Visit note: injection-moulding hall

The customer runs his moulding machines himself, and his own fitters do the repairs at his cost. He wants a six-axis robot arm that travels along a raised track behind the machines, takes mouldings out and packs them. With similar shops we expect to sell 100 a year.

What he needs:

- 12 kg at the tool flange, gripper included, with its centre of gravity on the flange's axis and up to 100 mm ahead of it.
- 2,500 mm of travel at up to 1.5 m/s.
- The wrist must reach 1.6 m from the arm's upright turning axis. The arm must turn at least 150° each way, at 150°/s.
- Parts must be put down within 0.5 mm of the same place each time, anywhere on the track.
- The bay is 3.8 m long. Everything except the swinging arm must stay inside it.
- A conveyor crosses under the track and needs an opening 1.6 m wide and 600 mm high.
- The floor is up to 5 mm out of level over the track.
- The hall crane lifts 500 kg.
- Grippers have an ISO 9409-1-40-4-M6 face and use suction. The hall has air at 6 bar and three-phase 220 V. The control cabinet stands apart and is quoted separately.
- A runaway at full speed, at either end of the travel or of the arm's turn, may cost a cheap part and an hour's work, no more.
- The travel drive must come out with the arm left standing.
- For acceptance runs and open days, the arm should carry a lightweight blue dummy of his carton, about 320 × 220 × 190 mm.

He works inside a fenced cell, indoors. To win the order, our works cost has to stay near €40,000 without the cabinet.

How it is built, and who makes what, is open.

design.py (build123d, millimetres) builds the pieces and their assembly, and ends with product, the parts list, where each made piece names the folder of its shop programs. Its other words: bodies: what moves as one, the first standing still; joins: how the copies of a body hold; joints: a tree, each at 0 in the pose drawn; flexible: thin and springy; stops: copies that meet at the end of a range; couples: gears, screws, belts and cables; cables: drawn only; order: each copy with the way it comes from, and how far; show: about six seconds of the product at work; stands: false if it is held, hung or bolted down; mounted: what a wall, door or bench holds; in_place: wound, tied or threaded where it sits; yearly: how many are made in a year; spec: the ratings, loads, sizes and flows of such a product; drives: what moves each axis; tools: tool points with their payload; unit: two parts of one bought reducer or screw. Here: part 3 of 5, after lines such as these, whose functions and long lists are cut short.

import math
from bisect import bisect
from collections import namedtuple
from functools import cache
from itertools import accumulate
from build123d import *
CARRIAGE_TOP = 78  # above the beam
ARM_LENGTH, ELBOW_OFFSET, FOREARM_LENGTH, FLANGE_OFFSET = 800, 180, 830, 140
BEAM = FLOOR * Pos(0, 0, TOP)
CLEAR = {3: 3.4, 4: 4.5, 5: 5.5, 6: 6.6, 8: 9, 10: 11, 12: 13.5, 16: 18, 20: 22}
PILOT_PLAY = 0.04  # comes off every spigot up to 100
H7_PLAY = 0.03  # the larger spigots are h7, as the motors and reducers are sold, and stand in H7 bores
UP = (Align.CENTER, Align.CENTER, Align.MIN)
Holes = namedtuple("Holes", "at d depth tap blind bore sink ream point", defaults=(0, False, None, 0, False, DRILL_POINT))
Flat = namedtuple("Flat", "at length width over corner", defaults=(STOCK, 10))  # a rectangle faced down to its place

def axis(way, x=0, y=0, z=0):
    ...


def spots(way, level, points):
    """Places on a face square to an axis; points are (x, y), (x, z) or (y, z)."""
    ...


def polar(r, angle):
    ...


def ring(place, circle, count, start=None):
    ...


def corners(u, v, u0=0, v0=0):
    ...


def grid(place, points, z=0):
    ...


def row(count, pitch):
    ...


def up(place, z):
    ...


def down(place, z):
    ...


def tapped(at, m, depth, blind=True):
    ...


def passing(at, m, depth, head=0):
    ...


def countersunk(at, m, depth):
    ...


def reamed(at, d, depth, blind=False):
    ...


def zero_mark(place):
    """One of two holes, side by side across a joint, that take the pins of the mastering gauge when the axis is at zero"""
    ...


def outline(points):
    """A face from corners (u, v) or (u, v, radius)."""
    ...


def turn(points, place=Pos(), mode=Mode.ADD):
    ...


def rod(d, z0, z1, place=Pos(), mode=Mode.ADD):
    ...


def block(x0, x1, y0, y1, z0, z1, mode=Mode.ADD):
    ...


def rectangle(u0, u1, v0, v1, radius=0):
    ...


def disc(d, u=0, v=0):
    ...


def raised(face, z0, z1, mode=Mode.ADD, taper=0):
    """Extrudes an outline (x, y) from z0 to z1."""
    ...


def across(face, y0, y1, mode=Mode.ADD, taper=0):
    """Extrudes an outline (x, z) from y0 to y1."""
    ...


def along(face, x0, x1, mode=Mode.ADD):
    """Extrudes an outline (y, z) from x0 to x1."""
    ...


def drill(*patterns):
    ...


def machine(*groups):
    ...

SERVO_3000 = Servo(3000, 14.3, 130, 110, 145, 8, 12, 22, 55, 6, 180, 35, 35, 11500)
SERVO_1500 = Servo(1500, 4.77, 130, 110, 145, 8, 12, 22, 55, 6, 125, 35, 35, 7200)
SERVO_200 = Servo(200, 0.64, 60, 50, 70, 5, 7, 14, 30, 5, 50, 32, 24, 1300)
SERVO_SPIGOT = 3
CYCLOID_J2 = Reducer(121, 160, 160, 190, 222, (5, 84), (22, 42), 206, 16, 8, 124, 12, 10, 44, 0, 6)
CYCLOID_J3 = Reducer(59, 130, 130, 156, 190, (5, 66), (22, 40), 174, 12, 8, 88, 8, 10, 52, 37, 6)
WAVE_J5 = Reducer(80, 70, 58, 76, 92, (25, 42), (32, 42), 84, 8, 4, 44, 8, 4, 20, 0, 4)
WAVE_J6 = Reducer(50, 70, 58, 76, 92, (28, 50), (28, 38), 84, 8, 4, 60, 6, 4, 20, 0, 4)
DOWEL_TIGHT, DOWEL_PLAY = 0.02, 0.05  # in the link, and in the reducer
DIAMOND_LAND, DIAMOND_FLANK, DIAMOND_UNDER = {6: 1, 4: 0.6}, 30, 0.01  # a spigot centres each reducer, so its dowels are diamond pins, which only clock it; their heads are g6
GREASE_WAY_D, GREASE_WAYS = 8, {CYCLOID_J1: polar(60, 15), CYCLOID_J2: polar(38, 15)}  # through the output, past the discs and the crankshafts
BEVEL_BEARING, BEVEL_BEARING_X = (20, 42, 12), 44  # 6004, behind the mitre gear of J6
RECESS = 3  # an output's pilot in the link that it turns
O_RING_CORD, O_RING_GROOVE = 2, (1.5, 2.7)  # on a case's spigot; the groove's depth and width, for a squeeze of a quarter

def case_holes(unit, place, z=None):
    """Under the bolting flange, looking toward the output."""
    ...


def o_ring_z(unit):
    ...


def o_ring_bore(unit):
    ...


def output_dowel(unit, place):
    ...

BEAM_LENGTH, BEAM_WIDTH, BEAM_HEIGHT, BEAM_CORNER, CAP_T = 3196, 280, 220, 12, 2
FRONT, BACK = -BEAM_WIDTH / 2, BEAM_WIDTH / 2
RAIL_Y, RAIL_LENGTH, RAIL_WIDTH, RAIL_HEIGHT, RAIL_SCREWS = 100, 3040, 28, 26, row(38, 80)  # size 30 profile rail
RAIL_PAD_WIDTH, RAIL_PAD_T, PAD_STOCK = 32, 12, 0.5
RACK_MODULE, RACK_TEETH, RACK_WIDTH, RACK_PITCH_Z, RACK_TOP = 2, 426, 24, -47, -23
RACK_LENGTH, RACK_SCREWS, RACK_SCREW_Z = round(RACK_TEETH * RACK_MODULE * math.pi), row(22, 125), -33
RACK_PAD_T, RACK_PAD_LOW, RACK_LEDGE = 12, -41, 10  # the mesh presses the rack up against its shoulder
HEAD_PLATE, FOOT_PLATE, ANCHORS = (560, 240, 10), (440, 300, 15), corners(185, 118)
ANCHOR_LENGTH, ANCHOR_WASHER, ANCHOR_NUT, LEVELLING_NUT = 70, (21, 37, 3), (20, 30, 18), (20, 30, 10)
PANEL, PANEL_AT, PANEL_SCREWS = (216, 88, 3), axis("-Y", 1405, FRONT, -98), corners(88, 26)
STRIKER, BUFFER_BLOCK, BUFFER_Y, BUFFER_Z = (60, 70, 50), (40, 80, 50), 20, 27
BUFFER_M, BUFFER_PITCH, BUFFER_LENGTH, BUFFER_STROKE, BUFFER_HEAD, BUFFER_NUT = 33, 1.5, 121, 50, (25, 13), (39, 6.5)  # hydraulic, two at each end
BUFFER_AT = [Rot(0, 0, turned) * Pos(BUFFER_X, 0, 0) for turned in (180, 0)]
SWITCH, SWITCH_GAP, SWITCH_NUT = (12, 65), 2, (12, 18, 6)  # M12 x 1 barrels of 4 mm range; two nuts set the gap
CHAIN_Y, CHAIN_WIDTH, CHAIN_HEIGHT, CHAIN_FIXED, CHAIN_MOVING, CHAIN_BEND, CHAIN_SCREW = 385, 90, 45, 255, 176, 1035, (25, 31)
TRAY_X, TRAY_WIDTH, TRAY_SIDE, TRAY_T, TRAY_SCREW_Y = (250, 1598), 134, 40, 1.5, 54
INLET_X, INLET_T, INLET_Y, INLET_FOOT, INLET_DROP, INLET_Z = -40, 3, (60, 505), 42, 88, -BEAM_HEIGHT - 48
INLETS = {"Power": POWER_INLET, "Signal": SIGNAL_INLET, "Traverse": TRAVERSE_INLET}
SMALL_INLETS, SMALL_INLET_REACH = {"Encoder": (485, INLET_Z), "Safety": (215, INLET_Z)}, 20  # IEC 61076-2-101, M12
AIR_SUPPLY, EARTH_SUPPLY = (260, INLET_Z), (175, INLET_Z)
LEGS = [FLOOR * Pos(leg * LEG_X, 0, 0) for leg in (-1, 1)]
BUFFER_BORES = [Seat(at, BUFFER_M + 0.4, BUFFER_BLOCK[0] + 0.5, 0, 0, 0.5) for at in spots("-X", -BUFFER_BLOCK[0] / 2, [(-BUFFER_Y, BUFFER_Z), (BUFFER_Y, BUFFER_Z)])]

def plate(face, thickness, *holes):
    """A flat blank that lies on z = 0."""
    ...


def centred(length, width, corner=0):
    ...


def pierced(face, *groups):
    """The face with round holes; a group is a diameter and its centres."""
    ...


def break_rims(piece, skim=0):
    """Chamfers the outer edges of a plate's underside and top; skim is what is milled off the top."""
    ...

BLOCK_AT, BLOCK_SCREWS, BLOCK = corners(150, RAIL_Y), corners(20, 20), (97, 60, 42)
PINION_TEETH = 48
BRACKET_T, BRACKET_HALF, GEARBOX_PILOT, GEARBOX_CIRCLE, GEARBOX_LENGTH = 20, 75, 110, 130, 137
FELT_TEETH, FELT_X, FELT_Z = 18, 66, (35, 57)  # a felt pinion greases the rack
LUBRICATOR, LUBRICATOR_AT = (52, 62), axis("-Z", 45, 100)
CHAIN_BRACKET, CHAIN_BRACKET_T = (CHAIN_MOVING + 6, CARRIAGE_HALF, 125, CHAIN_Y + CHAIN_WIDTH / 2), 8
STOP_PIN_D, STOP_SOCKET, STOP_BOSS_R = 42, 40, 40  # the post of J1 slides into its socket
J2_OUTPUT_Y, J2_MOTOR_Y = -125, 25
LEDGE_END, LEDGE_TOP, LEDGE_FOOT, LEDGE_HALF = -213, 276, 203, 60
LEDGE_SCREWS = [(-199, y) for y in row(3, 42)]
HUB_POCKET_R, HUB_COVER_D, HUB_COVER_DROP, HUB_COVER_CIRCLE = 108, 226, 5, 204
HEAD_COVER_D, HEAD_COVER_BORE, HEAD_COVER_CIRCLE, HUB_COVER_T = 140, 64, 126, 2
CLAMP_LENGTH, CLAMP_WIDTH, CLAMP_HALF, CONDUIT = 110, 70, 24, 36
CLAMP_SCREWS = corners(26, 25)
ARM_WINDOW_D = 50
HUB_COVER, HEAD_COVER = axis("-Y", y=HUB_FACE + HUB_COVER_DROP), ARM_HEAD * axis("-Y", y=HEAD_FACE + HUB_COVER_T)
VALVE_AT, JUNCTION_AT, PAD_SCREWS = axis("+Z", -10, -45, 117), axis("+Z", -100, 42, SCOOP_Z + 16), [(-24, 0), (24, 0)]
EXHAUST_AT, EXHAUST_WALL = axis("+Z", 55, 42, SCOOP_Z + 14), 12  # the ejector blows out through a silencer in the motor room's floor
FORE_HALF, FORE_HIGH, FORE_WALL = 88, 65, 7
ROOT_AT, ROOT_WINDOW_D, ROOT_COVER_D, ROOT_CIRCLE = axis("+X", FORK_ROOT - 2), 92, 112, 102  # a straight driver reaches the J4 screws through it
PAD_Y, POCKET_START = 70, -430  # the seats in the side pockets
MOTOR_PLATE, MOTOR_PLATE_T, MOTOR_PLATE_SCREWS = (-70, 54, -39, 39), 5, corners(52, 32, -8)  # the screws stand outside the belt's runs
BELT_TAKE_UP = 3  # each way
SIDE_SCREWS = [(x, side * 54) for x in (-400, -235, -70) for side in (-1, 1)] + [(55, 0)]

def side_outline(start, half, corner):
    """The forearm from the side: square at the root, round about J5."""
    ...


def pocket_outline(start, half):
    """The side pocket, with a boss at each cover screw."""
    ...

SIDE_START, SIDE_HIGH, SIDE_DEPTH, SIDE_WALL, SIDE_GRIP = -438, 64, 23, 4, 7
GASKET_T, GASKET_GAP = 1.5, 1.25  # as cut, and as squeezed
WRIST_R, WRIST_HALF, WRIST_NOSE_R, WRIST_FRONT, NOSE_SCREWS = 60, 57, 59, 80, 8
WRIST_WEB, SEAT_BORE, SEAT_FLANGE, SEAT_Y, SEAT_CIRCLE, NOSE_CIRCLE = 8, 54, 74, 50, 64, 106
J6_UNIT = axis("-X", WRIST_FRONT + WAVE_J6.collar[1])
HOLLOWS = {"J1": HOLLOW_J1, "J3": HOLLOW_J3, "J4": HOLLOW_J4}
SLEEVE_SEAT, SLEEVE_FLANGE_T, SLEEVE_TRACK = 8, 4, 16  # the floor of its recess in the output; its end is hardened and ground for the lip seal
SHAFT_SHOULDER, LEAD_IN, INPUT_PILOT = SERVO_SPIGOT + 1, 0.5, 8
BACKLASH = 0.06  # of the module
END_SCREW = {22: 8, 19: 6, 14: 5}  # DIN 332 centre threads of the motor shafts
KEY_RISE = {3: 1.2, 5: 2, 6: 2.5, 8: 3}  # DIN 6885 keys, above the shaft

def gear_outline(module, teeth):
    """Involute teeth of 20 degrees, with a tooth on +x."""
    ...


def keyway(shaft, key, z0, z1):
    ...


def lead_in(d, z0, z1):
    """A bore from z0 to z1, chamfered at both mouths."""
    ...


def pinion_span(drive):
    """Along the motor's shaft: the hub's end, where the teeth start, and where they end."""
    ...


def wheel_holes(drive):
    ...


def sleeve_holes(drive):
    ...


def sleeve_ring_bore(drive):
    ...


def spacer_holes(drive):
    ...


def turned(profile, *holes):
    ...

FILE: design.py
# ---------------------------------------------------------------- stop post of J1, and load rings
# The turret's lug meets the sleeve 2 degrees past each end of the range. The post is a crash stop for 650 J: its soft, tapered shank bends, and post and sleeve are then renewed.
STOP_LENGTH, STOP_TIP = 86, 2  # above the seat, and its lead-in for the sleeve
STOP_SHANK, STOP_FILLET = (27, 18), 4  # across at the root and under the sleeve
STOP_PIN_PLAY, STOP_END_PLAY = 0.06, 0.5  # of the foot in its socket, and under the keeper
STOP_SLEEVE = (STOP_SHANK[1] - 1, 34, 25)
STOP_SLEEVE_Z = STOP_LENGTH - STOP_TIP - STOP_SLEEVE[2]
LOAD_RING_WIDTH, LOAD_RING_T = 20, 3  # spreads the output screws' heads over the aluminium


def stop_pin():
    foot, root, neck = (STOP_PIN_D - STOP_PIN_PLAY) / 2, STOP_SHANK[0] / 2, STOP_SHANK[1] / 2
    return [(0, -STOP_SOCKET), (foot - 1, -STOP_SOCKET), (foot, 1 - STOP_SOCKET), (foot, -STOP_END_PLAY - 0.3), (foot - 0.3, -STOP_END_PLAY), (root, -STOP_END_PLAY, STOP_FILLET),
            (neck, STOP_SLEEVE_Z), (neck, STOP_LENGTH - STOP_TIP), (neck - 1, STOP_LENGTH), (0, STOP_LENGTH)]


def make_waist_stop_post():
    return turned(stop_pin())


def load_ring(unit):
    screws = ring(Pos(), unit.out_circle, unit.out_count, 0)
    return plate(pierced(disc(unit.out_circle + LOAD_RING_WIDTH), (unit.out_circle - LOAD_RING_WIDTH, [(0, 0)]), (CLEAR[unit.out_m], screws)), LOAD_RING_T)


def make_j2_load_ring():
    return load_ring(CYCLOID_J2)


def make_j3_load_ring():
    return load_ring(CYCLOID_J3)


# ---------------------------------------------------------------- conduit holders and covers
CONDUIT_BRACKET = [(-186, 70, 5), (-304, 70, 15), (-304, -50, 15), (-204, -426, 15), (-125, -412, 15), (-186, -66)]
CONDUIT_BRACKET_T, CLAMP_POST = 10, 54
LOOP_X, LOOP_Y = -302, -232
OUTER_CLAMP_Y, OUTER_CLAMP_TURN = -360, 80  # the second clamp aims the conduit outward, away from the lower arm
TURRET_CLAMPS = [axis("+Z", x, y, LEDGE_TOP + CONDUIT_BRACKET_T) * Rot(0, 0, 90 - turned) for x, y, turned in ((-245, 0, 0), (-175, OUTER_CLAMP_Y, OUTER_CLAMP_TURN))]
CONDUIT_BRACKET_HOLES = [countersunk(spots("+Z", CONDUIT_BRACKET_T, LEDGE_SCREWS), 8, CONDUIT_BRACKET_T),
                         tapped([Pos(0, 0, -LEDGE_TOP) * at * Pos(u, v) for at in TURRET_CLAMPS for u, v in CLAMP_SCREWS], 6, CONDUIT_BRACKET_T, False)]
CLAMP_CORNER, CLAMP_PLATE_T = 8, 3
CLAMP_MOUTH = (28, 4.5)  # how long each end flares, and how far: the conduit bends from the inner end
CLAMP_THROAT = CLAMP_LENGTH / 2 - CLAMP_MOUTH[0]


def make_conduit_bracket():
    with BuildPart() as bracket:
        raised(outline(CONDUIT_BRACKET), 0, CONDUIT_BRACKET_T)
        break_rims(bracket)
        drill(*CONDUIT_BRACKET_HOLES)
    return bracket.part


def clamp_holes(height):
    return passing(spots("+Z", height, CLAMP_SCREWS), 6, height)


def clamp(height):
    r, end, (length, flare) = CONDUIT / 2, CLAMP_LENGTH / 2, CLAMP_MOUTH
    with BuildPart() as half:
        raised(centred(CLAMP_WIDTH, CLAMP_LENGTH, CLAMP_CORNER), 0, height)
        turn([(0, -end), (r + flare, -end), (r, length - end), (r, end - length), (r + flare, end), (0, end)], axis("+Y", z=height), Mode.SUBTRACT)
        drill(clamp_holes(height))
    return half.part


def make_clamp_half():
    return clamp(CLAMP_HALF)


def make_clamp_post():
    return clamp(CLAMP_POST)


def make_clamp_plate():
    return plate(pierced(centred(CLAMP_WIDTH, CLAMP_LENGTH, CLAMP_CORNER), (CLEAR[6], CLAMP_SCREWS)), CLAMP_PLATE_T)


def make_hub_cover():
    return plate(pierced(disc(HUB_COVER_D - 1), (CLEAR[4], ring(Pos(), HUB_COVER_CIRCLE, 4))), HUB_COVER_T)


def make_head_cover():
    return plate(pierced(disc(HEAD_COVER_D), (HEAD_COVER_BORE, [(0, 0)]), (CLEAR[4], ring(Pos(), HEAD_COVER_CIRCLE, 3, 60))), HUB_COVER_T)


def make_root_cover():
    return plate(pierced(disc(ROOT_COVER_D), (CLEAR[4], ring(Pos(), ROOT_CIRCLE, 4))), HUB_COVER_T)

def make_side_gasket():
    with BuildSketch() as gasket:
        add(side_outline(SIDE_START, SIDE_HIGH, 24))
        add(pocket_outline(POCKET_START, FORE_HIGH - FORE_WALL), mode=Mode.SUBTRACT)
    return plate(pierced(gasket.face(), (CLEAR[4], SIDE_SCREWS)), GASKET_T)


# ---------------------------------------------------------------- wrist drive
MOTOR_PLATE_HOLES = tapped(ring(axis("+Z", z=MOTOR_PLATE_T), SERVO_200.circle, 4), SERVO_200.m, MOTOR_PLATE_T, False)
PULLEY_TEETH, PULLEY_WIDTH, PULLEY_Y, BELT_WIDTH, BELT_PITCH = 32, 20, 82, 15, 5  # HTD 5M
PULLEY_R = PULLEY_TEETH * BELT_PITCH / 2 / math.pi - 0.57
MITRE_MODULE, MITRE_TEETH, MITRE_BORE, MITRE_BACK = 1.5, 24, 10, 34
MITRE_FRONT = 0.7 * MITRE_MODULE * MITRE_TEETH / 2
MITRE_WASHER, MITRE_THREAD = (4.3, 12, 3), 10  # an end screw draws each mitre gear against its shaft's shoulder
SMALL_BEARING, SMALL_BEARING_Y = (12, 24, 6), (MITRE_BACK, 70)  # 6901
LARGE_BEARING, LARGE_BEARING_Y = (40, 52, 7), 66  # 6808
SEAT_END, SEAT_T = SMALL_BEARING_Y[1] + SMALL_BEARING[2], 8
SHAFT_SEAL, SHAFT_SEAL_Y = (12, 22, 6), 63
WAVE_WASHER = (45, 51, 0.4, 2, 3.5)  # bore, outside, strip, fitted and free height
TIGHT, SLIDING = 0.01, 0.03  # on the diameter of a bearing's journal and of its housing; where its outer ring floats
Key = namedtuple("Key", "shaft size length z")  # DIN 6885 A; z is its middle
MITRE_KEY, PULLEY_KEY = Key(MITRE_BORE, 3, 12, 25), Key(SERVO_200.shaft, SERVO_200.key, 16, PULLEY_Y + PULLEY_WIDTH / 2)


def journal(d):
    return (d + TIGHT) / 2


def housing(d):
    return (d - TIGHT) / 2


def spigot(d):
    return (d - (PILOT_PLAY if d <= 100 else H7_PLAY)) / 2


BEARING_SEAT = [(12.5, MITRE_BACK), (spigot(SEAT_BORE) - 0.5, MITRE_BACK), (spigot(SEAT_BORE), MITRE_BACK + 0.5), (spigot(SEAT_BORE), SEAT_Y), (SEAT_FLANGE / 2, SEAT_Y),
                (SEAT_FLANGE / 2, SEAT_Y + SEAT_T), (22, SEAT_Y + SEAT_T), (22, LARGE_BEARING_Y), (journal(LARGE_BEARING[0]), LARGE_BEARING_Y), (journal(LARGE_BEARING[0]), SEAT_END - 1),
                (19.5, SEAT_END), (12.5, SEAT_END), (housing(SMALL_BEARING[1]), SEAT_END - 0.5), (housing(SMALL_BEARING[1]), SMALL_BEARING_Y[1]), (SHAFT_SEAL[1] / 2 + 0.4, SMALL_BEARING_Y[1]),
                (SHAFT_SEAL[1] / 2, SMALL_BEARING_Y[1] - 1), (SHAFT_SEAL[1] / 2, SHAFT_SEAL_Y), (10, SHAFT_SEAL_Y),
                (10, MITRE_BACK + SMALL_BEARING[2]), (housing(SMALL_BEARING[1]), MITRE_BACK + SMALL_BEARING[2]), (housing(SMALL_BEARING[1]), MITRE_BACK + 0.5)]
BEARING_SEAT_HOLES = passing(ring(axis("+Z", z=SEAT_Y + SEAT_T), SEAT_CIRCLE, 6), 4, SEAT_T)
SUPPORT_T, SUPPORT_FLOOR = 8, LARGE_BEARING_Y + LARGE_BEARING[2] + WAVE_WASHER[3] - PAD_Y
SUPPORT_CAP = [(26.5, -6), (spigot(WAVE_J5.body) - 0.5, -6), (spigot(WAVE_J5.body), -5.5), (spigot(WAVE_J5.body), 0), (WAVE_J5.flange / 2, 0), (WAVE_J5.flange / 2, SUPPORT_T),
               (22, SUPPORT_T), (22, SUPPORT_FLOOR), ((LARGE_BEARING[1] + SLIDING) / 2, SUPPORT_FLOOR), ((LARGE_BEARING[1] + SLIDING) / 2, -5.5)]
SUPPORT_CAP_HOLES = passing(ring(axis("+Z", z=SUPPORT_T), WAVE_J5.circle, WAVE_J5.count), 4, SUPPORT_T)
SHAFT_START, SHAFT_END = 14, PULLEY_Y + PULLEY_WIDTH
CROSS_SHAFT = [(0, SHAFT_START), (4.5, SHAFT_START), (4.99, SHAFT_START + 0.5), (4.99, MITRE_BACK), (5.7, MITRE_BACK), (journal(12), MITRE_BACK + 0.5), (journal(12), SEAT_END), (7.8, SEAT_END),
               (7.8, PULLEY_Y), (6.99, PULLEY_Y), (6.99, SHAFT_END - 0.5), (6.5, SHAFT_END), (0, SHAFT_END)]
CROSS_SHAFT_HOLE = tapped([axis("-Z", z=SHAFT_START)], 4, MITRE_THREAD)


def key_seat(key):
    """On its floor, with y along the shaft."""
    return axis("+X", key.shaft / 2 + KEY_RISE[key.size] - key.size, 0, key.z)


def make_key(key):
    with BuildSketch() as slot:
        SlotOverall(key.length, key.size, rotation=90)
    return plate(slot.face(), key.size)


def make_motor_plate():
    with BuildSketch() as blank:
        add(rectangle(*MOTOR_PLATE, 6))
        Circle(SERVO_200.pilot / 2 + 0.1, mode=Mode.SUBTRACT)
        with Locations(*MOTOR_PLATE_SCREWS):
            SlotCenterToCenter(2 * BELT_TAKE_UP, CLEAR[4], mode=Mode.SUBTRACT)  # to tension the belt
    return plate(blank.face(), MOTOR_PLATE_T, MOTOR_PLATE_HOLES)


def make_bearing_seat():
    return turned(BEARING_SEAT, BEARING_SEAT_HOLES)


def make_support_cap():
    return turned(SUPPORT_CAP, SUPPORT_CAP_HOLES)


def make_cross_shaft():
    seats = [key_seat(key) * make_key(key) for key in (MITRE_KEY, PULLEY_KEY)]
    with BuildPart() as shaft:
        turn(CROSS_SHAFT)
        add(seats, mode=Mode.SUBTRACT)
        drill(CROSS_SHAFT_HOLE)
    return shaft.part


# ---------------------------------------------------------------- nose, flange and display box: z runs along J6 from the wrist centre
NOSE_END, NOSE_GRIP, FLANGE_SEAL, FLANGE_SEAL_Z = 128, 18, (75, 90, 8), 119
NOSE_RING = [(47, WRIST_FRONT), (WRIST_NOSE_R - 0.5, WRIST_FRONT), (WRIST_NOSE_R, WRIST_FRONT + 0.5), (WRIST_NOSE_R, NOSE_END - 1), (WRIST_NOSE_R - 1, NOSE_END), (45.5, NOSE_END),
             (FLANGE_SEAL[1] / 2, NOSE_END - 1), (FLANGE_SEAL[1] / 2, FLANGE_SEAL_Z), (41, FLANGE_SEAL_Z), (41, FLANGE_SEAL_Z - 4), (47, FLANGE_SEAL_Z - 4)]
NOSE_RING_HOLES = passing(ring(axis("+Z", z=WRIST_FRONT + NOSE_GRIP), NOSE_CIRCLE, NOSE_SCREWS), 4, NOSE_GRIP)
NOSE_FLUTES = [Flat(Rot(0, 0, (k + 0.5) * 360 / NOSE_SCREWS) * Pos(NOSE_CIRCLE / 2 + 5, 0, WRIST_FRONT + NOSE_GRIP), 19, 9, NOSE_END - WRIST_FRONT - NOSE_GRIP, 4.2) for k in range(NOSE_SCREWS)]
NOSE_ZERO = zero_mark(axis("-Y", 0, -WRIST_NOSE_R, NOSE_END - 8))
J6_OUTPUT_X = WRIST_FRONT + WAVE_J6.collar[1]
TOOL_CIRCLE, TOOL_SPIGOT, TOOL_RECESS, TOOL_DEPTH = 40, 50, 25, 6  # ISO 9409-1-40-4-M6
TOOL_BACK = FLANGE_OFFSET - TOOL_DEPTH
TOOL_FLANGE = [(0, J6_OUTPUT_X), (WAVE_J6.output / 2, J6_OUTPUT_X), (WAVE_J6.output / 2, J6_OUTPUT_X - RECESS + 0.5), (WAVE_J6.output / 2 + 0.5, J6_OUTPUT_X - RECESS),
               (FLANGE_SEAL[0] / 2 - 0.5, J6_OUTPUT_X - RECESS), (FLANGE_SEAL[0] / 2, J6_OUTPUT_X - RECESS + 1), (FLANGE_SEAL[0] / 2, TOOL_BACK - 1), (FLANGE_SEAL[0] / 2 - 0.5, TOOL_BACK),
               (spigot(TOOL_SPIGOT), TOOL_BACK), (spigot(TOOL_SPIGOT), FLANGE_OFFSET - 0.5), (TOOL_SPIGOT / 2 - 0.5, FLANGE_OFFSET), (TOOL_RECESS / 2 + 0.5, FLANGE_OFFSET),
               (TOOL_RECESS / 2, FLANGE_OFFSET - 0.5), (TOOL_RECESS / 2, TOOL_BACK), (0, TOOL_BACK)]
TOOL_FLANGE_HOLES = [passing(ring(axis("+Z", z=TOOL_BACK), WAVE_J6.out_circle, WAVE_J6.out_count, 0), 4, TOOL_BACK - J6_OUTPUT_X, 5),
                     tapped(ring(axis("+Z", z=FLANGE_OFFSET), TOOL_CIRCLE, 4), 6, 12), reamed(ring(axis("+Z", z=FLANGE_OFFSET), TOOL_CIRCLE, 1, 0), 6, 6, True),
                     output_dowel(WAVE_J6, axis("+X").inverse() * J6_UNIT), zero_mark(axis("-Y", 0, -FLANGE_SEAL[0] / 2, TOOL_BACK - 3))]
ADAPTER_R, ADAPTER_END, POST_CIRCLE = 52, 156, 82
ADAPTER = [(10, FLANGE_OFFSET), (TOOL_SPIGOT / 2, FLANGE_OFFSET), (TOOL_SPIGOT / 2, TOOL_BACK + 1.5), (TOOL_SPIGOT / 2 + 0.5, TOOL_BACK + 1), (ADAPTER_R - 1, TOOL_BACK + 1),
           (ADAPTER_R, TOOL_BACK + 2), (ADAPTER_R, ADAPTER_END - 0.5), (ADAPTER_R - 0.5, ADAPTER_END), (10, ADAPTER_END)]
ADAPTER_HOLES = [passing(ring(axis("+Z", z=ADAPTER_END), TOOL_CIRCLE, 4), 6, ADAPTER_END - FLANGE_OFFSET, 6.5), tapped(ring(axis("+Z", z=ADAPTER_END), POST_CIRCLE, 4), 6, 13),
                 reamed(ring(axis("-Z", z=FLANGE_OFFSET), TOOL_CIRCLE, 1, 0), 5.98, 6, True)]
TOOL_PLATE_D, TOOL_PLATE_ARMS, TOOL_PLATE_T = 140, (22, 256), 8
BOX, BOX_BACK, BOX_T, BOX_OPENING = (224, 320, 190), 270, 4, 70
POST_LENGTH = BOX_BACK - ADAPTER_END - TOOL_PLATE_T
BOX_POST = [(32, 0), (ADAPTER_R - 0.5, 0), (ADAPTER_R, 0.5), (ADAPTER_R, POST_LENGTH - 0.5), (ADAPTER_R - 0.5, POST_LENGTH), (32, POST_LENGTH)]
BOX_POST_HOLES = Holes(ring(axis("+Z", z=POST_LENGTH), POST_CIRCLE, 4), 9, POST_LENGTH)
POST_SCREWS = ring(Pos(), POST_CIRCLE, 4)


def make_nose_ring():
    with BuildPart() as nose:
        turn(NOSE_RING)
        machine(NOSE_FLUTES)
        drill(NOSE_RING_HOLES, NOSE_ZERO)
    return nose.part


def make_tool_flange():
    return turned(TOOL_FLANGE, *TOOL_FLANGE_HOLES)


def make_tool_adapter():
    return turned(ADAPTER, *ADAPTER_HOLES)


def make_tool_plate():
    with BuildSketch() as blank:
        Circle(TOOL_PLATE_D / 2)
        SlotOverall(TOOL_PLATE_ARMS[1], TOOL_PLATE_ARMS[0], rotation=90)
    return plate(pierced(blank.face(), (9, POST_SCREWS), (60, [(0, 0)])), TOOL_PLATE_T)


def make_box_post():
    return turned(BOX_POST, BOX_POST_HOLES)


def make_box_back():
    return plate(pierced(centred(*BOX[:2]), (CLEAR[6], POST_SCREWS)), BOX_T)


def make_box_front():
    with BuildSketch() as front:
        Rectangle(*BOX[:2])
        RectangleRounded(BOX_OPENING, BOX_OPENING, 4, mode=Mode.SUBTRACT)  # a long key reaches the screws through it
    return plate(front.face(), BOX_T)


def make_box_side():
    return plate(centred(BOX[1], BOX[2] - 2 * BOX_T), BOX_T)


def make_box_end():
    return plate(centred(BOX[0] - 2 * BOX_T, BOX[2] - 2 * BOX_T), BOX_T)


# ---------------------------------------------------------------- bought: fasteners
CAP_HEAD = {3: 5.5, 4: 7, 5: 8.5, 6: 10, 8: 13, 10: 16, 16: 24}
BUTTON_HEAD = {3: (5.7, 1.65), 4: (7.6, 2.2), 5: (9.5, 2.75), 6: (10.5, 3.3), 8: (14, 4.4)}
HEX_KEY = {3: 2.5, 4: 3, 5: 4, 6: 5, 8: 6, 10: 8, 16: 14}


def hexagon(across_flats, z0, z1, mode=Mode.ADD):
    raised(outline([polar(across_flats / math.sqrt(3), 60 * k) for k in range(6)]), z0, z1, mode)


@cache
def make_screw(standard):
    kind, size = standard.split()
    m, length = (int(v) for v in size[1:].split("x"))
    r = m / 2
    tip = [(0, -length), (r - 0.1 * m, -length), (r, 0.1 * m - length)]
    head, top, key = {
        "ISO4762": lambda: ([(r, 0), (CAP_HEAD[m] / 2, 0), (CAP_HEAD[m] / 2, 0.9 * m), (0.45 * CAP_HEAD[m], m)], m, HEX_KEY[m]),
        "ISO7380": lambda: ([(r, 0), (BUTTON_HEAD[m][0] / 2, 0), (BUTTON_HEAD[m][0] / 2, 0.08 * m), (0.7 * m, 0.38 * m), (0.42 * m, BUTTON_HEAD[m][1])], BUTTON_HEAD[m][1], 0.6 * m),
        "ISO10642": lambda: ([(r, -0.62 * m), (1.12 * m, 0)], 0, 0.6 * m),
        "ISO4026": lambda: ([(r, 0)], 0, 0.5 * m),
        "ISO4017": lambda: ([(r, 0)], 0, 0),
    }[kind]()
    with BuildPart() as screw:
        turn([*tip, *head, (0, top)])
        if key:
            hexagon(key, top - 0.45 * m, top, Mode.SUBTRACT)
        else:
            hexagon(1.5 * m, 0, 0.625 * m)
    return screw.part


def ring_section(bore, outside, thickness):
    return [(bore / 2, 0), (outside / 2, 0), (outside / 2, thickness), (bore / 2, thickness)]


@cache
def make_ring(*sizes):
    return turned(ring_section(*sizes))


def make_dowel(d, length):
    return turned([(0, 0), (0.4 * d, 0), (d / 2, 0.1 * d), (d / 2, length - 0.1 * d), (0.4 * d, length), (0, length)])


def make_diamond_pin(d, length):
    """The round shank is pressed in. The head, over an undercut, is ground away to two lands on y, so it is free along x."""
    r, head, land, lead, neck = d / 2, (d - DIAMOND_UNDER) / 2, DIAMOND_LAND[d] / 2, 0.1 * d, length / 2
    ridge = land + head * math.tan(math.radians(DIAMOND_FLANK))
    with BuildPart() as pin:
        turn([(0, 0), (r - lead, 0), (r, lead), (r, neck), (r - lead, neck), (r - lead, neck + lead), (head, neck + lead), (head, length - lead), (head - lead, length), (0, length)])
        for side in (-1, 1):
            raised(outline([(side * x, y) for x, y in ((land, -head), (d, -head), (d, head), (land, head), (ridge, 0))]), neck, length, Mode.SUBTRACT)
    return pin.part


def make_nut(m, across_flats, height):
    with BuildPart() as nut:
        hexagon(across_flats, 0, height)
        rod(m, 0, height, mode=Mode.SUBTRACT)
    return nut.part


LOCK_WASHER, EARTH_LUG, LUG_BARREL = (8.4, 15, 1), (8.4, 14, 1), (5.6, 12, 22)


def make_earth_lug():
    (bore, outside, thickness), (d, start, end) = EARTH_LUG, LUG_BARREL
    with BuildPart() as lug:
        rod(outside, 0, thickness)
        block(-d / 2, d / 2, 0, start + 1, 0, thickness)
        rod(d, start, end, axis("+Y", z=d / 2 + 0.1))
        rod(bore, 0, thickness, mode=Mode.SUBTRACT)
    return lug.part


def make_anchor():
    return turned([(0, -ANCHOR_LENGTH), (10, -ANCHOR_LENGTH), (10, -1), (9, 0), (0, 0)])  # without the 170 mm that are bonded into the floor


def make_bumper(size):
    r = size.d / 2
    return turned([(0, -size.stud), (size.m / 2 - 1, -size.stud), (size.m / 2, 1 - size.stud), (size.m / 2, 0), (r, 0), (r, size.height, 4), (0, size.height)])


def make_eye_bolt():
    with BuildPart() as eye:  # DIN 580 M20
        turn([(0, -30), (9, -30), (10, -29), (10, 0), (20, 0), (20, 5), (11, 13), (0, 13)])
        with Locations(axis("+Y", z=36)):
            Torus(28, 8)
    return eye.part


# ---------------------------------------------------------------- bought: track
def rail_section(play=0):
    half, top = RAIL_WIDTH / 2 + play, RAIL_HEIGHT + play
    side = [(half, -play), (half, 7), (half - 4, 11), (half - 4, 16), (half, 20), (half, top - 3), (half - 3, top)]
    return outline(side + [(-y, z) for y, z in reversed(side)])


RAIL_HOLES = Holes(spots("+Z", RAIL_HEIGHT, [(x, 0) for x in RAIL_SCREWS]), 9, RAIL_HEIGHT, bore=(14, 12))
BLOCK_HOLES = tapped(spots("+Z", BLOCK[2], BLOCK_SCREWS), 8, 12)
RACK_HOLES = Holes(spots("+Y", RACK_WIDTH, [(x, RACK_SCREW_Z) for x in RACK_SCREWS]), 7, RACK_WIDTH, bore=(11, 7))


def make_rail():
    with BuildPart() as rail:
        along(rail_section(), -RAIL_LENGTH / 2, RAIL_LENGTH / 2)
        drill(RAIL_HOLES)
    return rail.part


def make_guide_block():
    length, width, height = BLOCK
    with BuildPart() as guide:
        block(-35, 35, -width / 2, width / 2, 6, height)
        along(rectangle(1 - width / 2, width / 2 - 1, 6.5, height - 1, 3), -length / 2, length / 2)  # end caps with their wipers
        along(rail_section(0.04), -length, length, Mode.SUBTRACT)
        drill(BLOCK_HOLES)
    return guide.part


def make_rack():
    pitch, lean = math.pi * RACK_MODULE, math.tan(math.radians(20))
    gap = lambda z: pitch / 4 + BACKLASH + (RACK_PITCH_Z - z) * lean
    tip, root = RACK_PITCH_Z - RACK_MODULE, RACK_PITCH_Z + 1.25 * RACK_MODULE
    teeth = [(x + side * gap(z), z) for x in row(RACK_TEETH - 1, pitch) for side, z in ((-1, tip), (-1, root), (1, root), (1, tip))]
    with BuildPart() as rack:
        across(outline([(-RACK_LENGTH / 2, tip), *teeth, (RACK_LENGTH / 2, tip), (RACK_LENGTH / 2, RACK_TOP), (-RACK_LENGTH / 2, RACK_TOP)]), 0, RACK_WIDTH)
        drill(RACK_HOLES)
    return rack.part


GEARBOX_SHAFT, PINION_Z = 25, (12, 33, 57)
PINION_SCREW = axis("-X", -25, 0, 26)
GEARBOX_HOLES = [tapped(ring(axis("+Z"), GEARBOX_CIRCLE, 4), 8, 15, False), tapped(ring(axis("-Z", z=-GEARBOX_LENGTH), SERVO_1500.circle, 4), 8, 16)]


def make_rack_pinion():
    with BuildPart() as gear:
        raised(gear_outline(RACK_MODULE, PINION_TEETH), *PINION_Z[1:])
        rod(50, *PINION_Z[:2])
        lead_in(GEARBOX_SHAFT, PINION_Z[0], PINION_Z[2])
        keyway(GEARBOX_SHAFT, 8, 0, 60)
        drill(tapped([PINION_SCREW], 8, 14, False))
    return gear.part


def make_felt_pinion():
    with BuildPart() as gear:
        raised(gear_outline(RACK_MODULE, FELT_TEETH), *FELT_Z)
        rod(12.1, *FELT_Z, mode=Mode.SUBTRACT)
    return gear.part


def make_felt_axle():
    """Hollow: the grease comes in at the stud's end, and out under the felt."""
    start, end = (z - BRACKET_T for z in FELT_Z)
    with BuildPart() as axle:
        hexagon(17, 0, start - 0.2)
        turn([(0, -BRACKET_T), (4, -BRACKET_T), (4, 0), (6, 0), (6, end + 0.2), (10, end + 0.2), (10, end + 4), (0, end + 4)])
        rod(4, -BRACKET_T, (start + end) / 2, mode=Mode.SUBTRACT)
        rod(2, -7, 7, axis("+X", z=(start + end) / 2 - 1.5), Mode.SUBTRACT)
    return axle.part


def make_lubricator():
    r, length = LUBRICATOR[0] / 2, LUBRICATOR[1]
    return turned([(0, -12), (4, -12), (4, 0), (r, 0), (r, length - 12, 4), (6, length), (6, length + 10), (0, length + 10)])


def make_gearbox_case():
    with BuildPart() as case:
        raised(centred(115, 115, 10), -15, 0)
        raised(centred(130, 130, 12), -GEARBOX_LENGTH, -105)
        turn([(0, -105), (57, -105), (57, -15), (spigot(GEARBOX_PILOT), -15), (spigot(GEARBOX_PILOT), 3.5), (54.4, 4), (0, 4)])
        turn([(0, -GEARBOX_LENGTH), (SERVO_1500.pilot / 2, -GEARBOX_LENGTH), (SERVO_1500.pilot / 2, -132), (24, -132), (24, -100), (20.03, -100), (20.03, -80), (46, -80), (46, -19.9),
              (17.53, -19.9), (17.53, 4), (0, 4)], mode=Mode.SUBTRACT)
        drill(*GEARBOX_HOLES)
    return case.part


def make_gearbox_output():
    r = GEARBOX_SHAFT / 2 - 0.01
    with BuildPart() as shaft:
        turn([(0, -40), (10.5, -40), (10.5, -70), (45, -70), (45, -20), (17.5, -20), (17.5, PINION_Z[0]), (r, PINION_Z[0]), (r, PINION_Z[2]), (r - 1, PINION_Z[2] + 1), (0, PINION_Z[2] + 1)])
        block(0, r + KEY_RISE[8], -3.99, 3.99, 16, 54)
    return shaft.part


def make_gearbox_input():
    start = SHAFT_SHOULDER - GEARBOX_LENGTH
    with BuildPart() as hub:
        turn([(0, start), (23, start), (23, -100.1), (20, -100.1), (20, -79.9), (23, -79.9), (23, -72), (10, -72), (10, -42), (0, -42)])
        rod(SERVO_1500.shaft, start, -80, mode=Mode.SUBTRACT)
        keyway(SERVO_1500.shaft, SERVO_1500.key, start, -80)
    return hub.part


def make_buffer():
    r, room = BUFFER_M / 2, -BUFFER_STROKE - 30
    return turned([(0, -BUFFER_LENGTH), (r - 1, -BUFFER_LENGTH), (r, 1 - BUFFER_LENGTH), (r, -1), (r - 1, 0), (5, 0), (5, room), (0, room)])


def make_buffer_plunger():
    r, top = BUFFER_HEAD[0] / 2, BUFFER_STROKE + BUFFER_HEAD[1]
    return turned([(0, -28), (5, -28), (5, BUFFER_STROKE), (r, BUFFER_STROKE), (r, top, 2), (0, top)])


def make_buffer_nut():
    with BuildPart() as nut:
        turn(ring_section(BUFFER_M, *BUFFER_NUT))
        with PolarLocations(BUFFER_NUT[0] / 2, 4, 45):
            Box(3, 4, BUFFER_NUT[1], align=UP, mode=Mode.SUBTRACT)
    return nut.part


def make_limit_switch():
    r, length = SWITCH[0] / 2, SWITCH[1]
    return turned([(0, -length), (r - 0.5, -length), (r, 0.5 - length), (r, -0.5), (r - 0.5, 0), (0, 0)])


CHAIN_LOW, CHAIN_HIGH = TRAY_T - BEAM_HEIGHT + CHAIN_HEIGHT / 2, CARRIAGE_TOP + CHAIN_BRACKET_T + CHAIN_HEIGHT / 2
CHAIN_R = (CHAIN_HIGH - CHAIN_LOW) / 2
CHAIN_FOOT_T, CHAIN_END = 4, 58


def make_chain_end():
    half = CHAIN_WIDTH / 2
    with BuildPart() as end:
        block(10, CHAIN_END, -half, half, 0, CHAIN_FOOT_T)
        for side in (-1, 1):
            across(outline([(10, 0), (CHAIN_END, 0), (CHAIN_END, CHAIN_HEIGHT), (10, CHAIN_HEIGHT, 20)]), side * (half - 6), side * half)
        drill(passing(spots("+Z", CHAIN_FOOT_T, [(CHAIN_SCREW[0], side * CHAIN_SCREW[1]) for side in (-1, 1)]), 6, CHAIN_FOOT_T))
    return end.part


def make_stop_button():
    return turned([(0, -12), (11, -12), (11, 0), (15, 0), (15, 8), (12, 8), (12, 14), (20, 14), (20, 22, 3), (10, 26), (0, 26)])


def make_stop_contacts():
    with BuildPart() as contacts:
        block(-18, 18, -18, 18, -50, -PANEL[2])
        rod(22, -12, 0, mode=Mode.SUBTRACT)
    return contacts.part


GROMMET_FLANGE_T = 2


def grommet_rim(hole, grip):
    """From the nose, over the barb, to the flange."""
    r = hole / 2
    return [(r - 1, -grip - 3), (r + 1, -grip), (r + 0.2, -grip), (r + 0.2, 0), (r + 4, 0), (r + 4, GROMMET_FLANGE_T), (0, GROMMET_FLANGE_T)]


def make_grommet(hole, grip, ways):
    with BuildPart() as grommet:  # without the slits that let the cables in
        turn([(0, -grip - 3), *grommet_rim(hole, grip)])
        for x, y, d in ways.values():
            rod(d, -grip - 3, GROMMET_FLANGE_T, Pos(x, y), Mode.SUBTRACT)
    return grommet.part


def make_core_plug():
    r, grip = ARM_WINDOW_D / 2 - 3, 11
    return turned([(0, 0), (r, 0), (r, -grip - 3), *grommet_rim(ARM_WINDOW_D, grip)])


BOOT_R, BOOT_HEIGHT, BOOT_WALL = 40, 48, 3
BOOT_AT = up(HEAD_COVER, HUB_COVER_T)
BOOT_MOUTH = Location(Plane((-32, -22, CLAMP_HALF), z_dir=(3, 4, 0)))


def make_conduit_boot():
    r, inner, roof = HEAD_COVER_BORE / 2 - BOOT_WALL, BOOT_R - BOOT_WALL, BOOT_HEIGHT - BOOT_WALL
    with BuildPart() as boot:
        turn([(r, BOOT_WALL), (r, -HUB_COVER_T - 3), *grommet_rim(HEAD_COVER_BORE, HUB_COVER_T)[:4], (BOOT_R, 0), (BOOT_R, BOOT_HEIGHT, 12), (0, BOOT_HEIGHT), (0, roof), (inner, roof, 9), (inner, BOOT_WALL)])
        rod(CONDUIT + 2 * BOOT_WALL, -6, 14, BOOT_MOUTH)
        rod(CONDUIT, -7, 25, BOOT_MOUTH, Mode.SUBTRACT)
    return boot.part


SOCKET_FLANGE_T = 3


def make_socket(socket):
    """A flanged socket with its angled plug on it; the cable leaves toward +x."""
    with BuildPart() as connector:
        rod(socket.body, -22, socket.reach + socket.cable)
        raised(centred(socket.flange, socket.flange, 3), 0, SOCKET_FLANGE_T)
        rod(socket.cable + 6, 0, socket.body / 2 + 8, axis("+X", z=socket.reach))
        drill(passing(spots("+Z", SOCKET_FLANGE_T, corners(socket.screws, socket.screws)), socket.m, SOCKET_FLANGE_T))
    return connector.part


def make_inlet(socket):
    """A flanged plug, open toward the cabinet, with a straight backshell that grips its cable."""
    r, grip = socket.body / 2, socket.cable / 2 + 5
    with BuildPart() as connector:
        turn([(0, -6), (r - 3, -6), (r - 3, -22), (r, -22), (r, socket.reach / 2), (grip, socket.reach - 12), (grip, socket.reach), (0, socket.reach)])
        raised(centred(socket.flange, socket.flange, 3), 0, SOCKET_FLANGE_T)
        drill(passing(spots("+Z", SOCKET_FLANGE_T, corners(socket.screws, socket.screws)), socket.m, SOCKET_FLANGE_T))
    return connector.part


def make_small_inlet():
    with BuildPart() as connector:
        rod(12, -20, SMALL_INLET_REACH)
        hexagon(17, 0, 5)
        rod(8.5, -20, -11, mode=Mode.SUBTRACT)
    return connector.part


SILENCER_TOP = 18


def make_silencer():
    with BuildPart() as silencer:  # without the sintered bronze that fills its mouth
        turn([(0, -30), (5, -30), (5, -EXHAUST_WALL), (6, -EXHAUST_WALL), (6, 0), (7, 0), (7, SILENCER_TOP), (0, SILENCER_TOP)])
        hexagon(17, 0, 6)
        rod(7, -30, SILENCER_TOP, mode=Mode.SUBTRACT)
    return silencer.part


def make_air_fitting():
    with BuildPart() as fitting:
        rod(10, -10, 0)
        hexagon(14, 0, 6)
        rod(12, 6, 14)
        rod(4, -10, 14, mode=Mode.SUBTRACT)
    return fitting.part


VALVE, JUNCTION, PAD_FOOT = (36, 30, 44), (36, 50, 48), 5
TIE_PILLAR, TIE_PLATE, TIE_GROMMET_D = 60, (62, 32, 3), 22  # grips the wrist's leads over their plugs
TIE_WAYS = {"J5 power": (-3.8, 3.8, 6), "J5 encoder": (3.8, 3.8, 5), "J6 power": (3.8, -3.8, 6), "J6 encoder": (-3.8, -3.8, 5)}
TIE_AT = up(JUNCTION_AT, PAD_FOOT + TIE_PILLAR + TIE_PLATE[2])


def make_tie_pillar():
    with BuildPart() as pillar:
        hexagon(7, 0, TIE_PILLAR)
        rod(4, -12, 0)
        drill(tapped([axis("+Z", z=TIE_PILLAR)], 4, 10))
    return pillar.part


def make_tie_plate():
    return plate(pierced(centred(*TIE_PLATE[:2], 5), (CLEAR[4], PAD_SCREWS), (TIE_GROMMET_D, [(0, 0)])), TIE_PLATE[2])


def make_footed_block(length, width, height):
    with BuildPart() as unit:
        raised(centred(62, 28, 4), 0, PAD_FOOT)
        raised(centred(length, width, 2), 0, height)
        drill(passing(spots("+Z", PAD_FOOT, PAD_SCREWS), 4, PAD_FOOT))
    return unit.part


# ---------------------------------------------------------------- bought: servo motors, each in its four parts
def plug_size(servo):
    return 14 if servo.side < 100 else 26


def plug_places(servo):
    """The middles of the power and the encoder plug."""
    size = plug_size(servo)
    return (servo.side / 2 + size / 2, 0, size / 2 - servo.stator + 2), (0.4 * servo.side + size / 2 - 1, 0, -servo.stator - servo.brake - servo.encoder / 2)


def octagon(servo):
    half = servo.side / 2
    cut = (servo.circle - CAP_HEAD[servo.m] - 2.5) / math.sqrt(2) - half
    return outline([(a * u, b * v) for a, b, order in ((1, 1, 1), (-1, 1, -1), (-1, -1, 1), (1, -1, -1)) for u, v in ((half, cut), (cut, half))[::order]])


@cache
def make_stator(servo):
    size, neck, gap = plug_size(servo), servo.shaft / 2 + 3.02, servo.side / 4 + 0.5
    with BuildPart() as stator:
        raised(centred(servo.side, servo.side, servo.side / 10), -servo.flange, 0)
        raised(octagon(servo), -servo.stator, -servo.flange)
        turn([(0, 0), (spigot(servo.pilot), 0), (spigot(servo.pilot), SERVO_SPIGOT - 0.5), (servo.pilot / 2 - 0.5, SERVO_SPIGOT), (0, SERVO_SPIGOT)])
        with Locations(plug_places(servo)[0]):
            Box(size, size, size)
        turn([(0, SERVO_SPIGOT), (neck, SERVO_SPIGOT), (neck, -11.9), (gap, -11.9), (gap, 9.9 - servo.stator), (neck, 9.9 - servo.stator), (neck, -servo.stator), (0, -servo.stator)], mode=Mode.SUBTRACT)
        drill(passing(ring(axis("-Z", z=-servo.flange), servo.circle, 4), servo.m, servo.flange))
    return stator.part


def shaft_hole(servo):
    return tapped([axis("+Z", z=servo.reach)], END_SCREW[servo.shaft], 2.4 * END_SCREW[servo.shaft])


@cache
def make_rotor(servo):
    r, neck, drum = servo.shaft / 2 - 0.005, servo.shaft / 2 + 3, servo.side / 4
    brake, code = -servo.stator - servo.brake / 2, -servo.stator - servo.brake - servo.encoder / 2
    with BuildPart() as rotor:
        turn([(0, servo.reach), (r - 0.5, servo.reach), (r, servo.reach - 0.5), (r, SHAFT_SHOULDER), (neck, SHAFT_SHOULDER), (neck, -12), (drum, -12), (drum, 10 - servo.stator),
              (neck, 10 - servo.stator), (neck, brake + 2), (0.35 * servo.side, brake + 2), (0.35 * servo.side, brake - 2), (4, brake - 2), (4, code + 1), (0.28 * servo.side, code + 1),
              (0.28 * servo.side, code), (0, code)])  # shaft, magnets, brake disc and code disc
        block(r - 1, r + KEY_RISE[servo.key], 0.01 - servo.key / 2, servo.key / 2 - 0.01, SHAFT_SHOULDER + 4, servo.reach - 2)
        drill(shaft_hole(servo))
    return rotor.part


@cache
def make_brake(servo):
    middle = -servo.stator - servo.brake / 2
    with BuildPart() as brake:
        raised(octagon(servo), -servo.stator - servo.brake, -servo.stator)
        rod(servo.shaft + 8, -servo.stator - servo.brake, -servo.stator, mode=Mode.SUBTRACT)
        rod(0.7 * servo.side + 2, middle - 2.2, middle + 2.2, mode=Mode.SUBTRACT)
    return brake.part


@cache
def make_encoder(servo):
    top, r, size = -servo.stator - servo.brake, 0.4 * servo.side, plug_size(servo)
    with BuildPart() as encoder:
        turn([(0, top - servo.encoder), (r, top - servo.encoder, 5), (r, top), (0, top)])
        with Locations(plug_places(servo)[1]):
            Box(size, size, size - 4)
        rod(2 * r - 6, top - servo.encoder / 2 - 2, top, mode=Mode.SUBTRACT)
    return encoder.part


# ---------------------------------------------------------------- bought: reducers, each as case, output and input
INPUT_BEARING = 20  # where the bearing that locates an input ends
ANVIL_WAY = 14  # the bore in the middle of the J6 output, which the tool flange closes: a post backs the input through it while its bearing is pressed on


def output_threads(unit):
    return tapped(ring(axis("-Z"), unit.out_circle, unit.out_count, 0), unit.out_m, 2 * unit.out_m + 2)


def make_reducer_case(unit):
    (start, end), (low, high), r = unit.case, unit.collar, spigot(unit.body)
    with BuildPart() as case:
        turn([(0, start), (r - 0.5, start), (r, start + 0.5), (r, end - 0.5), (r - 0.5, end), (0, end)])
        rod(unit.flange, low, high)
        if end > high:
            turn(ring_section(o_ring_bore(unit), unit.flange, O_RING_GROOVE[1]), Pos(0, 0, o_ring_z(unit) - O_RING_GROOVE[1] / 2), Mode.SUBTRACT)
        rod(unit.core + 0.06, start, end, mode=Mode.SUBTRACT)  # the race of the main bearing
        drill(passing(ring(down(Pos(), low), unit.circle, unit.count), unit.m, high - low, unit.sunk))
        rod(unit.pin + DOWEL_PLAY, low, high, Pos(unit.circle / 2, 0), Mode.SUBTRACT)
    return case.part

def make_o_ring(bore):
    with BuildPart() as seal:
        Torus((bore + O_RING_CORD) / 2, O_RING_CORD / 2)
    return seal.part


def sleeve_threads(drive):
    return tapped(ring(axis("-Z", z=SLEEVE_SEAT), drive.sleeve.circle, 4), 4, 8)


def make_reducer_output(unit, drive=None):
    r, step = spigot(unit.output), unit.case[0] - 0.1
    with BuildPart() as output:
        turn([(0, 0), (r - 0.5, 0), (r, 0.5), (r, step), (0, step)])
        rod(unit.core - PILOT_PLAY, step, unit.case[1])
        rod(unit.bore + 0.06, 12 * (unit is not CYCLOID_J2), unit.case[1], mode=Mode.SUBTRACT)
        if unit is not CYCLOID_J2:
            rod(unit.bore + 4.2, 12, INPUT_BEARING + 0.1, mode=Mode.SUBTRACT)
        if drive:
            groove, (depth, width) = sleeve_ring_bore(drive), O_RING_GROOVE
            rod(unit.hollow, 0, 12, mode=Mode.SUBTRACT)
            rod(drive.sleeve.flange, 0, SLEEVE_SEAT, mode=Mode.SUBTRACT)
            turn(ring_section(groove, groove + 2 * width, depth), Pos(0, 0, SLEEVE_SEAT), Mode.SUBTRACT)
            drill(sleeve_threads(drive))
        if unit is WAVE_J6:
            rod(ANVIL_WAY, 0, unit.case[1], mode=Mode.SUBTRACT)
        if unit in GREASE_WAYS:
            rod(GREASE_WAY_D, 0, unit.case[1], Pos(*GREASE_WAYS[unit]), Mode.SUBTRACT)
        rod(unit.pin + DOWEL_PLAY, 0, unit.pin + 1, output_dowel(unit, Pos()).at[0], Mode.SUBTRACT)
        drill(output_threads(unit))
    return output.part


def input_threads(drive):
    return tapped(ring(axis("+Z", z=drive.wheel_z - drive.spacer), drive.circle, drive.count, 0 if drive.spacer else None), drive.m, 10, False)


def make_hollow_input(drive):
    r, z, pilot = drive.unit.bore / 2, drive.wheel_z - drive.spacer, spigot(drive.spigot)
    return turned([(drive.unit.hollow / 2, 12.1), (r + 2, 12.1), (r + 2, INPUT_BEARING), (r, INPUT_BEARING), (r, z - 12), (pilot, z - 12), (pilot, z - 10), (drive.flange / 2, z - 10),
                   (drive.flange / 2, z), (pilot, z), (pilot, z + INPUT_PILOT - 0.5), (pilot - 0.5, z + INPUT_PILOT), (drive.unit.hollow / 2, z + INPUT_PILOT)], input_threads(drive))


J2_INPUT_SHOULDER = SERVO_3000.reach + 12


def make_j2_input():
    """The input gear, drawn along the motor's shaft."""
    shoulder, end = J2_INPUT_SHOULDER, J2_MOTOR_Y - J2_OUTPUT_Y - 14
    with BuildPart() as gear:
        turn([(8, end), (CYCLOID_J2.bore / 2, end), (CYCLOID_J2.bore / 2, SHAFT_SHOULDER), (SERVO_3000.shaft / 2, SHAFT_SHOULDER), (SERVO_3000.shaft / 2, SERVO_3000.reach + 1),
              (4.5, SERVO_3000.reach + 1), (4.5, shoulder), (8, shoulder)])
        keyway(SERVO_3000.shaft, SERVO_3000.key, 0, SERVO_3000.reach + 1)
    return gear.part


BEVEL_SHAFT_END = J6_OUTPUT_X - SHAFT_START
BEVEL_SHAFT_HOLE = tapped([axis("+Z", z=BEVEL_SHAFT_END)], 4, MITRE_THREAD)


def make_wave_input(key, shoulder, end):
    r = key.shaft / 2
    with BuildPart() as generator:
        turn([(0, 12.1), (WAVE_J5.bore / 2, 12.1), (WAVE_J5.bore / 2, shoulder), (r - 0.005, shoulder), (r - 0.005, end - 0.5), (r - 0.5, end), (0, end)])
        rod(WAVE_J5.bore + 4, 12.1, INPUT_BEARING)
        block(0, r + KEY_RISE[key.size], 0.01 - key.size / 2, key.size / 2 - 0.01, shoulder + 2, shoulder + 2 + key.length)
        if key is MITRE_KEY:
            collar = J6_OUTPUT_X - BEVEL_BEARING_X - BEVEL_BEARING[2]
            rod(BEVEL_BEARING[0] + 5, collar - 8, collar)
            rod(BEVEL_BEARING[0] + TIGHT, collar, collar + BEVEL_BEARING[2])
            drill(BEVEL_SHAFT_HOLE)
    return generator.part


def make_lip_seal(bore, outside, width):
    r, rim = bore / 2, outside / 2 + 0.1  # the rubber case is 0.2 over its bore
    return turned([(r + 1, 0), (rim, 0), (rim, width), (rim - 1.2, width), (rim - 1.2, 1.2), (r + 2, 1.2), (r + 1.5, width - 1), (r - 0.1, width - 2)])


def make_wave_washer():
    bore, outside, strip, height, _ = WAVE_WASHER
    rise = height - strip + 0.2
    levels = [rise * (1 - math.cos(math.pi * k / 4)) / 2 - 0.1 for k in range(9)]
    wave = Solid.make_loft([Rot(0, 0, 15 * k) * (Plane.XZ * rectangle(bore / 2, outside / 2, z, z + strip)).outer_wire() for k, z in enumerate(levels)], ruled=True)
    with BuildPart() as washer:
        with PolarLocations(0, 3):
            add(wave)
    return washer.part


def bearing_rings(bore, outside, width):
    depth = (outside - bore) * 0.32
    return make_ring(bore, bore + depth, width), make_ring(bore + depth + 0.06, outside, width)


def ball_bearing(bore, outside, width):
    race = (bore + (outside - bore) * 0.32) / 2
    with BuildPart() as inner:
        turn(ring_section(bore, 2 * race, width))
        turn(ring_section(bore, 2 * race + 4, width / 2), Pos(0, 0, width / 4))
    with BuildPart() as outer:
        turn(ring_section(2 * race + 0.06, outside, width))
        rod(2 * race + 4.06, width / 4 - 0.03, 3 * width / 4 + 0.03, mode=Mode.SUBTRACT)
    return inner.part, outer.part


# ---------------------------------------------------------------- bought: belts, pulleys and mitre gears
PULLEY_SCREW, SET_SCREW = axis("-X", -16, 0, PULLEY_WIDTH / 2), 6


def make_pulley(flanged):
    with BuildPart() as pulley:
        raised(pierced(disc(2 * PULLEY_R), (3.2, ring(Pos(), 2 * PULLEY_R - 1, PULLEY_TEETH))), 0, PULLEY_WIDTH)
        if flanged:
            rod(2 * PULLEY_R + 6, 0, 1.5)
            rod(2 * PULLEY_R + 6, PULLEY_WIDTH - 1.5, PULLEY_WIDTH)
        lead_in(SERVO_200.shaft, 0, PULLEY_WIDTH)
        keyway(SERVO_200.shaft, SERVO_200.key, 0, PULLEY_WIDTH)
        rod(4.5, 0, 12, PULLEY_SCREW, Mode.SUBTRACT)
        drill(tapped([PULLEY_SCREW], 4, 10, False))
    return pulley.part


def make_belt(span):
    with BuildSketch() as loop:
        with Locations((-span / 2, 0)):
            SlotCenterToCenter(span, 2 * PULLEY_R + 3.6)
            SlotCenterToCenter(span, 2 * PULLEY_R, mode=Mode.SUBTRACT)
    return plate(loop.face(), BELT_WIDTH)


def make_mitre_gear():
    """Its apex is the origin, and a tooth stands on +x."""
    heel = MITRE_MODULE * MITRE_TEETH / 2
    flank = [(heel - 2.5, 4.6), (heel, 3.35), (heel + 2.1, 1.45)]  # radius at the heel, and half the tooth's angle there
    teeth = [(r, 360 * k / MITRE_TEETH + side * half) for k in range(MITRE_TEETH) for side in (-1, 1) for r, half in flank[::-side]]
    with BuildPart() as gear:
        loft([Pos(0, 0, z) * outline([polar(r * z / heel, angle) for r, angle in teeth]) for z in (MITRE_FRONT, heel)], ruled=True)
        turn([(0, heel), (13, heel), (13, MITRE_BACK - 1), (7.8, MITRE_BACK - 1), (7.8, MITRE_BACK), (0, MITRE_BACK)])
        rod(MITRE_BORE, 0, MITRE_BACK, mode=Mode.SUBTRACT)
        keyway(MITRE_BORE, MITRE_KEY.size, 0, MITRE_BACK)
    return gear.part


# ---------------------------------------------------------------- where every copy sits, body by body
END_WASHER = {8: (9, 28, 3), 6: (6.6, 22, 2), 5: (5.5, 18, 2)}  # DIN 440
EARTH_WASHER = (8.4, 16, 1.6)
HALF_TURN = Rot(0, 0, 180)


def on(frame, places):
    return [frame * at for at in places]


def heads(frame, holes, lift=0):
    """Where the screws of a pattern bear: on its face, or on the floor of its counterbores."""
    return [up(frame * at, lift - (holes.bore[1] if holes.bore else 0)) for at in holes.at]


def facing(place, other, turned=0):
    """The place, turned about its axis until its x points at the other's axis."""
    aim = (place.inverse() * other).position
    return place * Rot(0, 0, math.degrees(math.atan2(aim.Y, aim.X)) + turned)


def set_screw(place, r, z, length=SET_SCREW):
    return place * axis("-X", -r - length, 0, z)


def motor(name, servo, place):
    return {f"{name} stator": [place], f"{name} brake": [place], f"{name} encoder": [place], f"{name} motor screw": ring(down(place, -servo.flange), servo.circle, 4)}


def case(name, unit, place):
    return {f"{name} reducer case": [place], f"{name} O-ring": [up(place, o_ring_z(unit))], f"{name} case screw": case_holes(unit, place, unit.collar[0] + unit.sunk)}


def wheel_bearing(drive, unit):
    return [up(unit, drive.wheel_z + drive.stage.width + drive.neck)]


def wheel_body(name, drive, unit, servo):
    place = facing(unit, servo)
    flange = up(place, drive.wheel_z - drive.spacer)
    spacer = {f"{name} spacer": [flange], f"{name} spacer screw": heads(flange, spacer_holes(drive)[0])} if drive.spacer else {}
    return {f"{name} reducer input": [place], **spacer, f"{name} wheel": [up(place, drive.wheel_z)], f"{name} wheel screw": heads(up(place, drive.wheel_z), wheel_holes(drive)),
            f"{name} bearing inner": wheel_bearing(drive, unit)}


def sleeve(name, unit):
    return {f"{name} sleeve": [unit], f"{name} sleeve O-ring": [up(unit, SLEEVE_SEAT + O_RING_GROOVE[0] - O_RING_CORD / 2)], "Sleeve screw": heads(unit, sleeve_holes(HOLLOWS[name]))}


def dowels(frame, *patterns):
    return [at for holes in patterns for at in heads(frame, holes, -holes.depth)]


def pinion_body(name, drive, unit, servo):
    place, end = facing(servo, unit, 180 / drive.stage.pinion), pinion_span(drive)[2]
    return {f"{name} rotor": [place], f"{name} pinion": [place], f"{name} pinion washer": [up(place, end)],
            f"{name} pinion screw": [up(place, end + END_WASHER[END_SCREW[drive.servo.shaft]][2])]}


def pulley_on(place, z, name="Pulley"):
    return {name: [up(place, z)], "Pulley screw": [set_screw(place, SERVO_200.shaft / 2, z + PULLEY_WIDTH / 2)]}


def mitre_on(place):
    return {"Mitre gear": [place], "Mitre washer": [down(place, MITRE_FRONT)], "Mitre screw": [down(place, MITRE_FRONT - MITRE_WASHER[2])]}


def earth(*walls):
    """A screw through each wall, given by its place and thickness, with the lug on its inner end."""
    places, studs = [place for place, _ in walls], [down(place, -wall) for place, wall in walls]
    return {"Earth washer": places, "Earth screw": [up(at, EARTH_WASHER[2]) for at in places], "Earth lock washer": studs, "Earth lug": [up(at, LOCK_WASHER[2]) for at in studs],
            "Earth nut": [up(at, LOCK_WASHER[2] + EARTH_LUG[2]) for at in studs]}


def clamp_tops(places, height):
    return [up(at, height + CLAMP_HALF) * Rot(0, 180, 0) for at in places]


LEG_SIDES = [leg * Rot(0, 0, turned) for leg in LEGS for turned in (0, 180)]
RAILS = on(BEAM, [Pos(0, side * RAIL_Y, RAIL_PAD_T) for side in (-1, 1)])
RACK_AT = BEAM * Pos(0, BACK + RACK_PAD_T)
RACK_PAD_AT = BEAM * axis("+Y", 0, BACK, RACK_SCREW_Z) * HALF_TURN
ANCHORS_AT = [at for leg in LEGS for at in grid(leg, ANCHORS)]
INLETS_AT = {name: BEAM * axis("+X", INLET_X, *at) for name, at in {**{name: socket.at for name, socket in INLETS.items()}, **SMALL_INLETS, "Air": AIR_SUPPLY, "Earth": EARTH_SUPPLY}.items()}
RAIL_PAD_AT = Pos(0, RAIL_Y - (RAIL_PAD_WIDTH - RAIL_WIDTH) / 2)
BUFFER_MOUTHS = [BEAM * at * bore.at for at in BUFFER_AT for bore in BUFFER_BORES]
BUFFERS = [up(at, (BUFFER_LENGTH - BUFFER_BLOCK[0]) / 2) for at in BUFFER_MOUTHS]
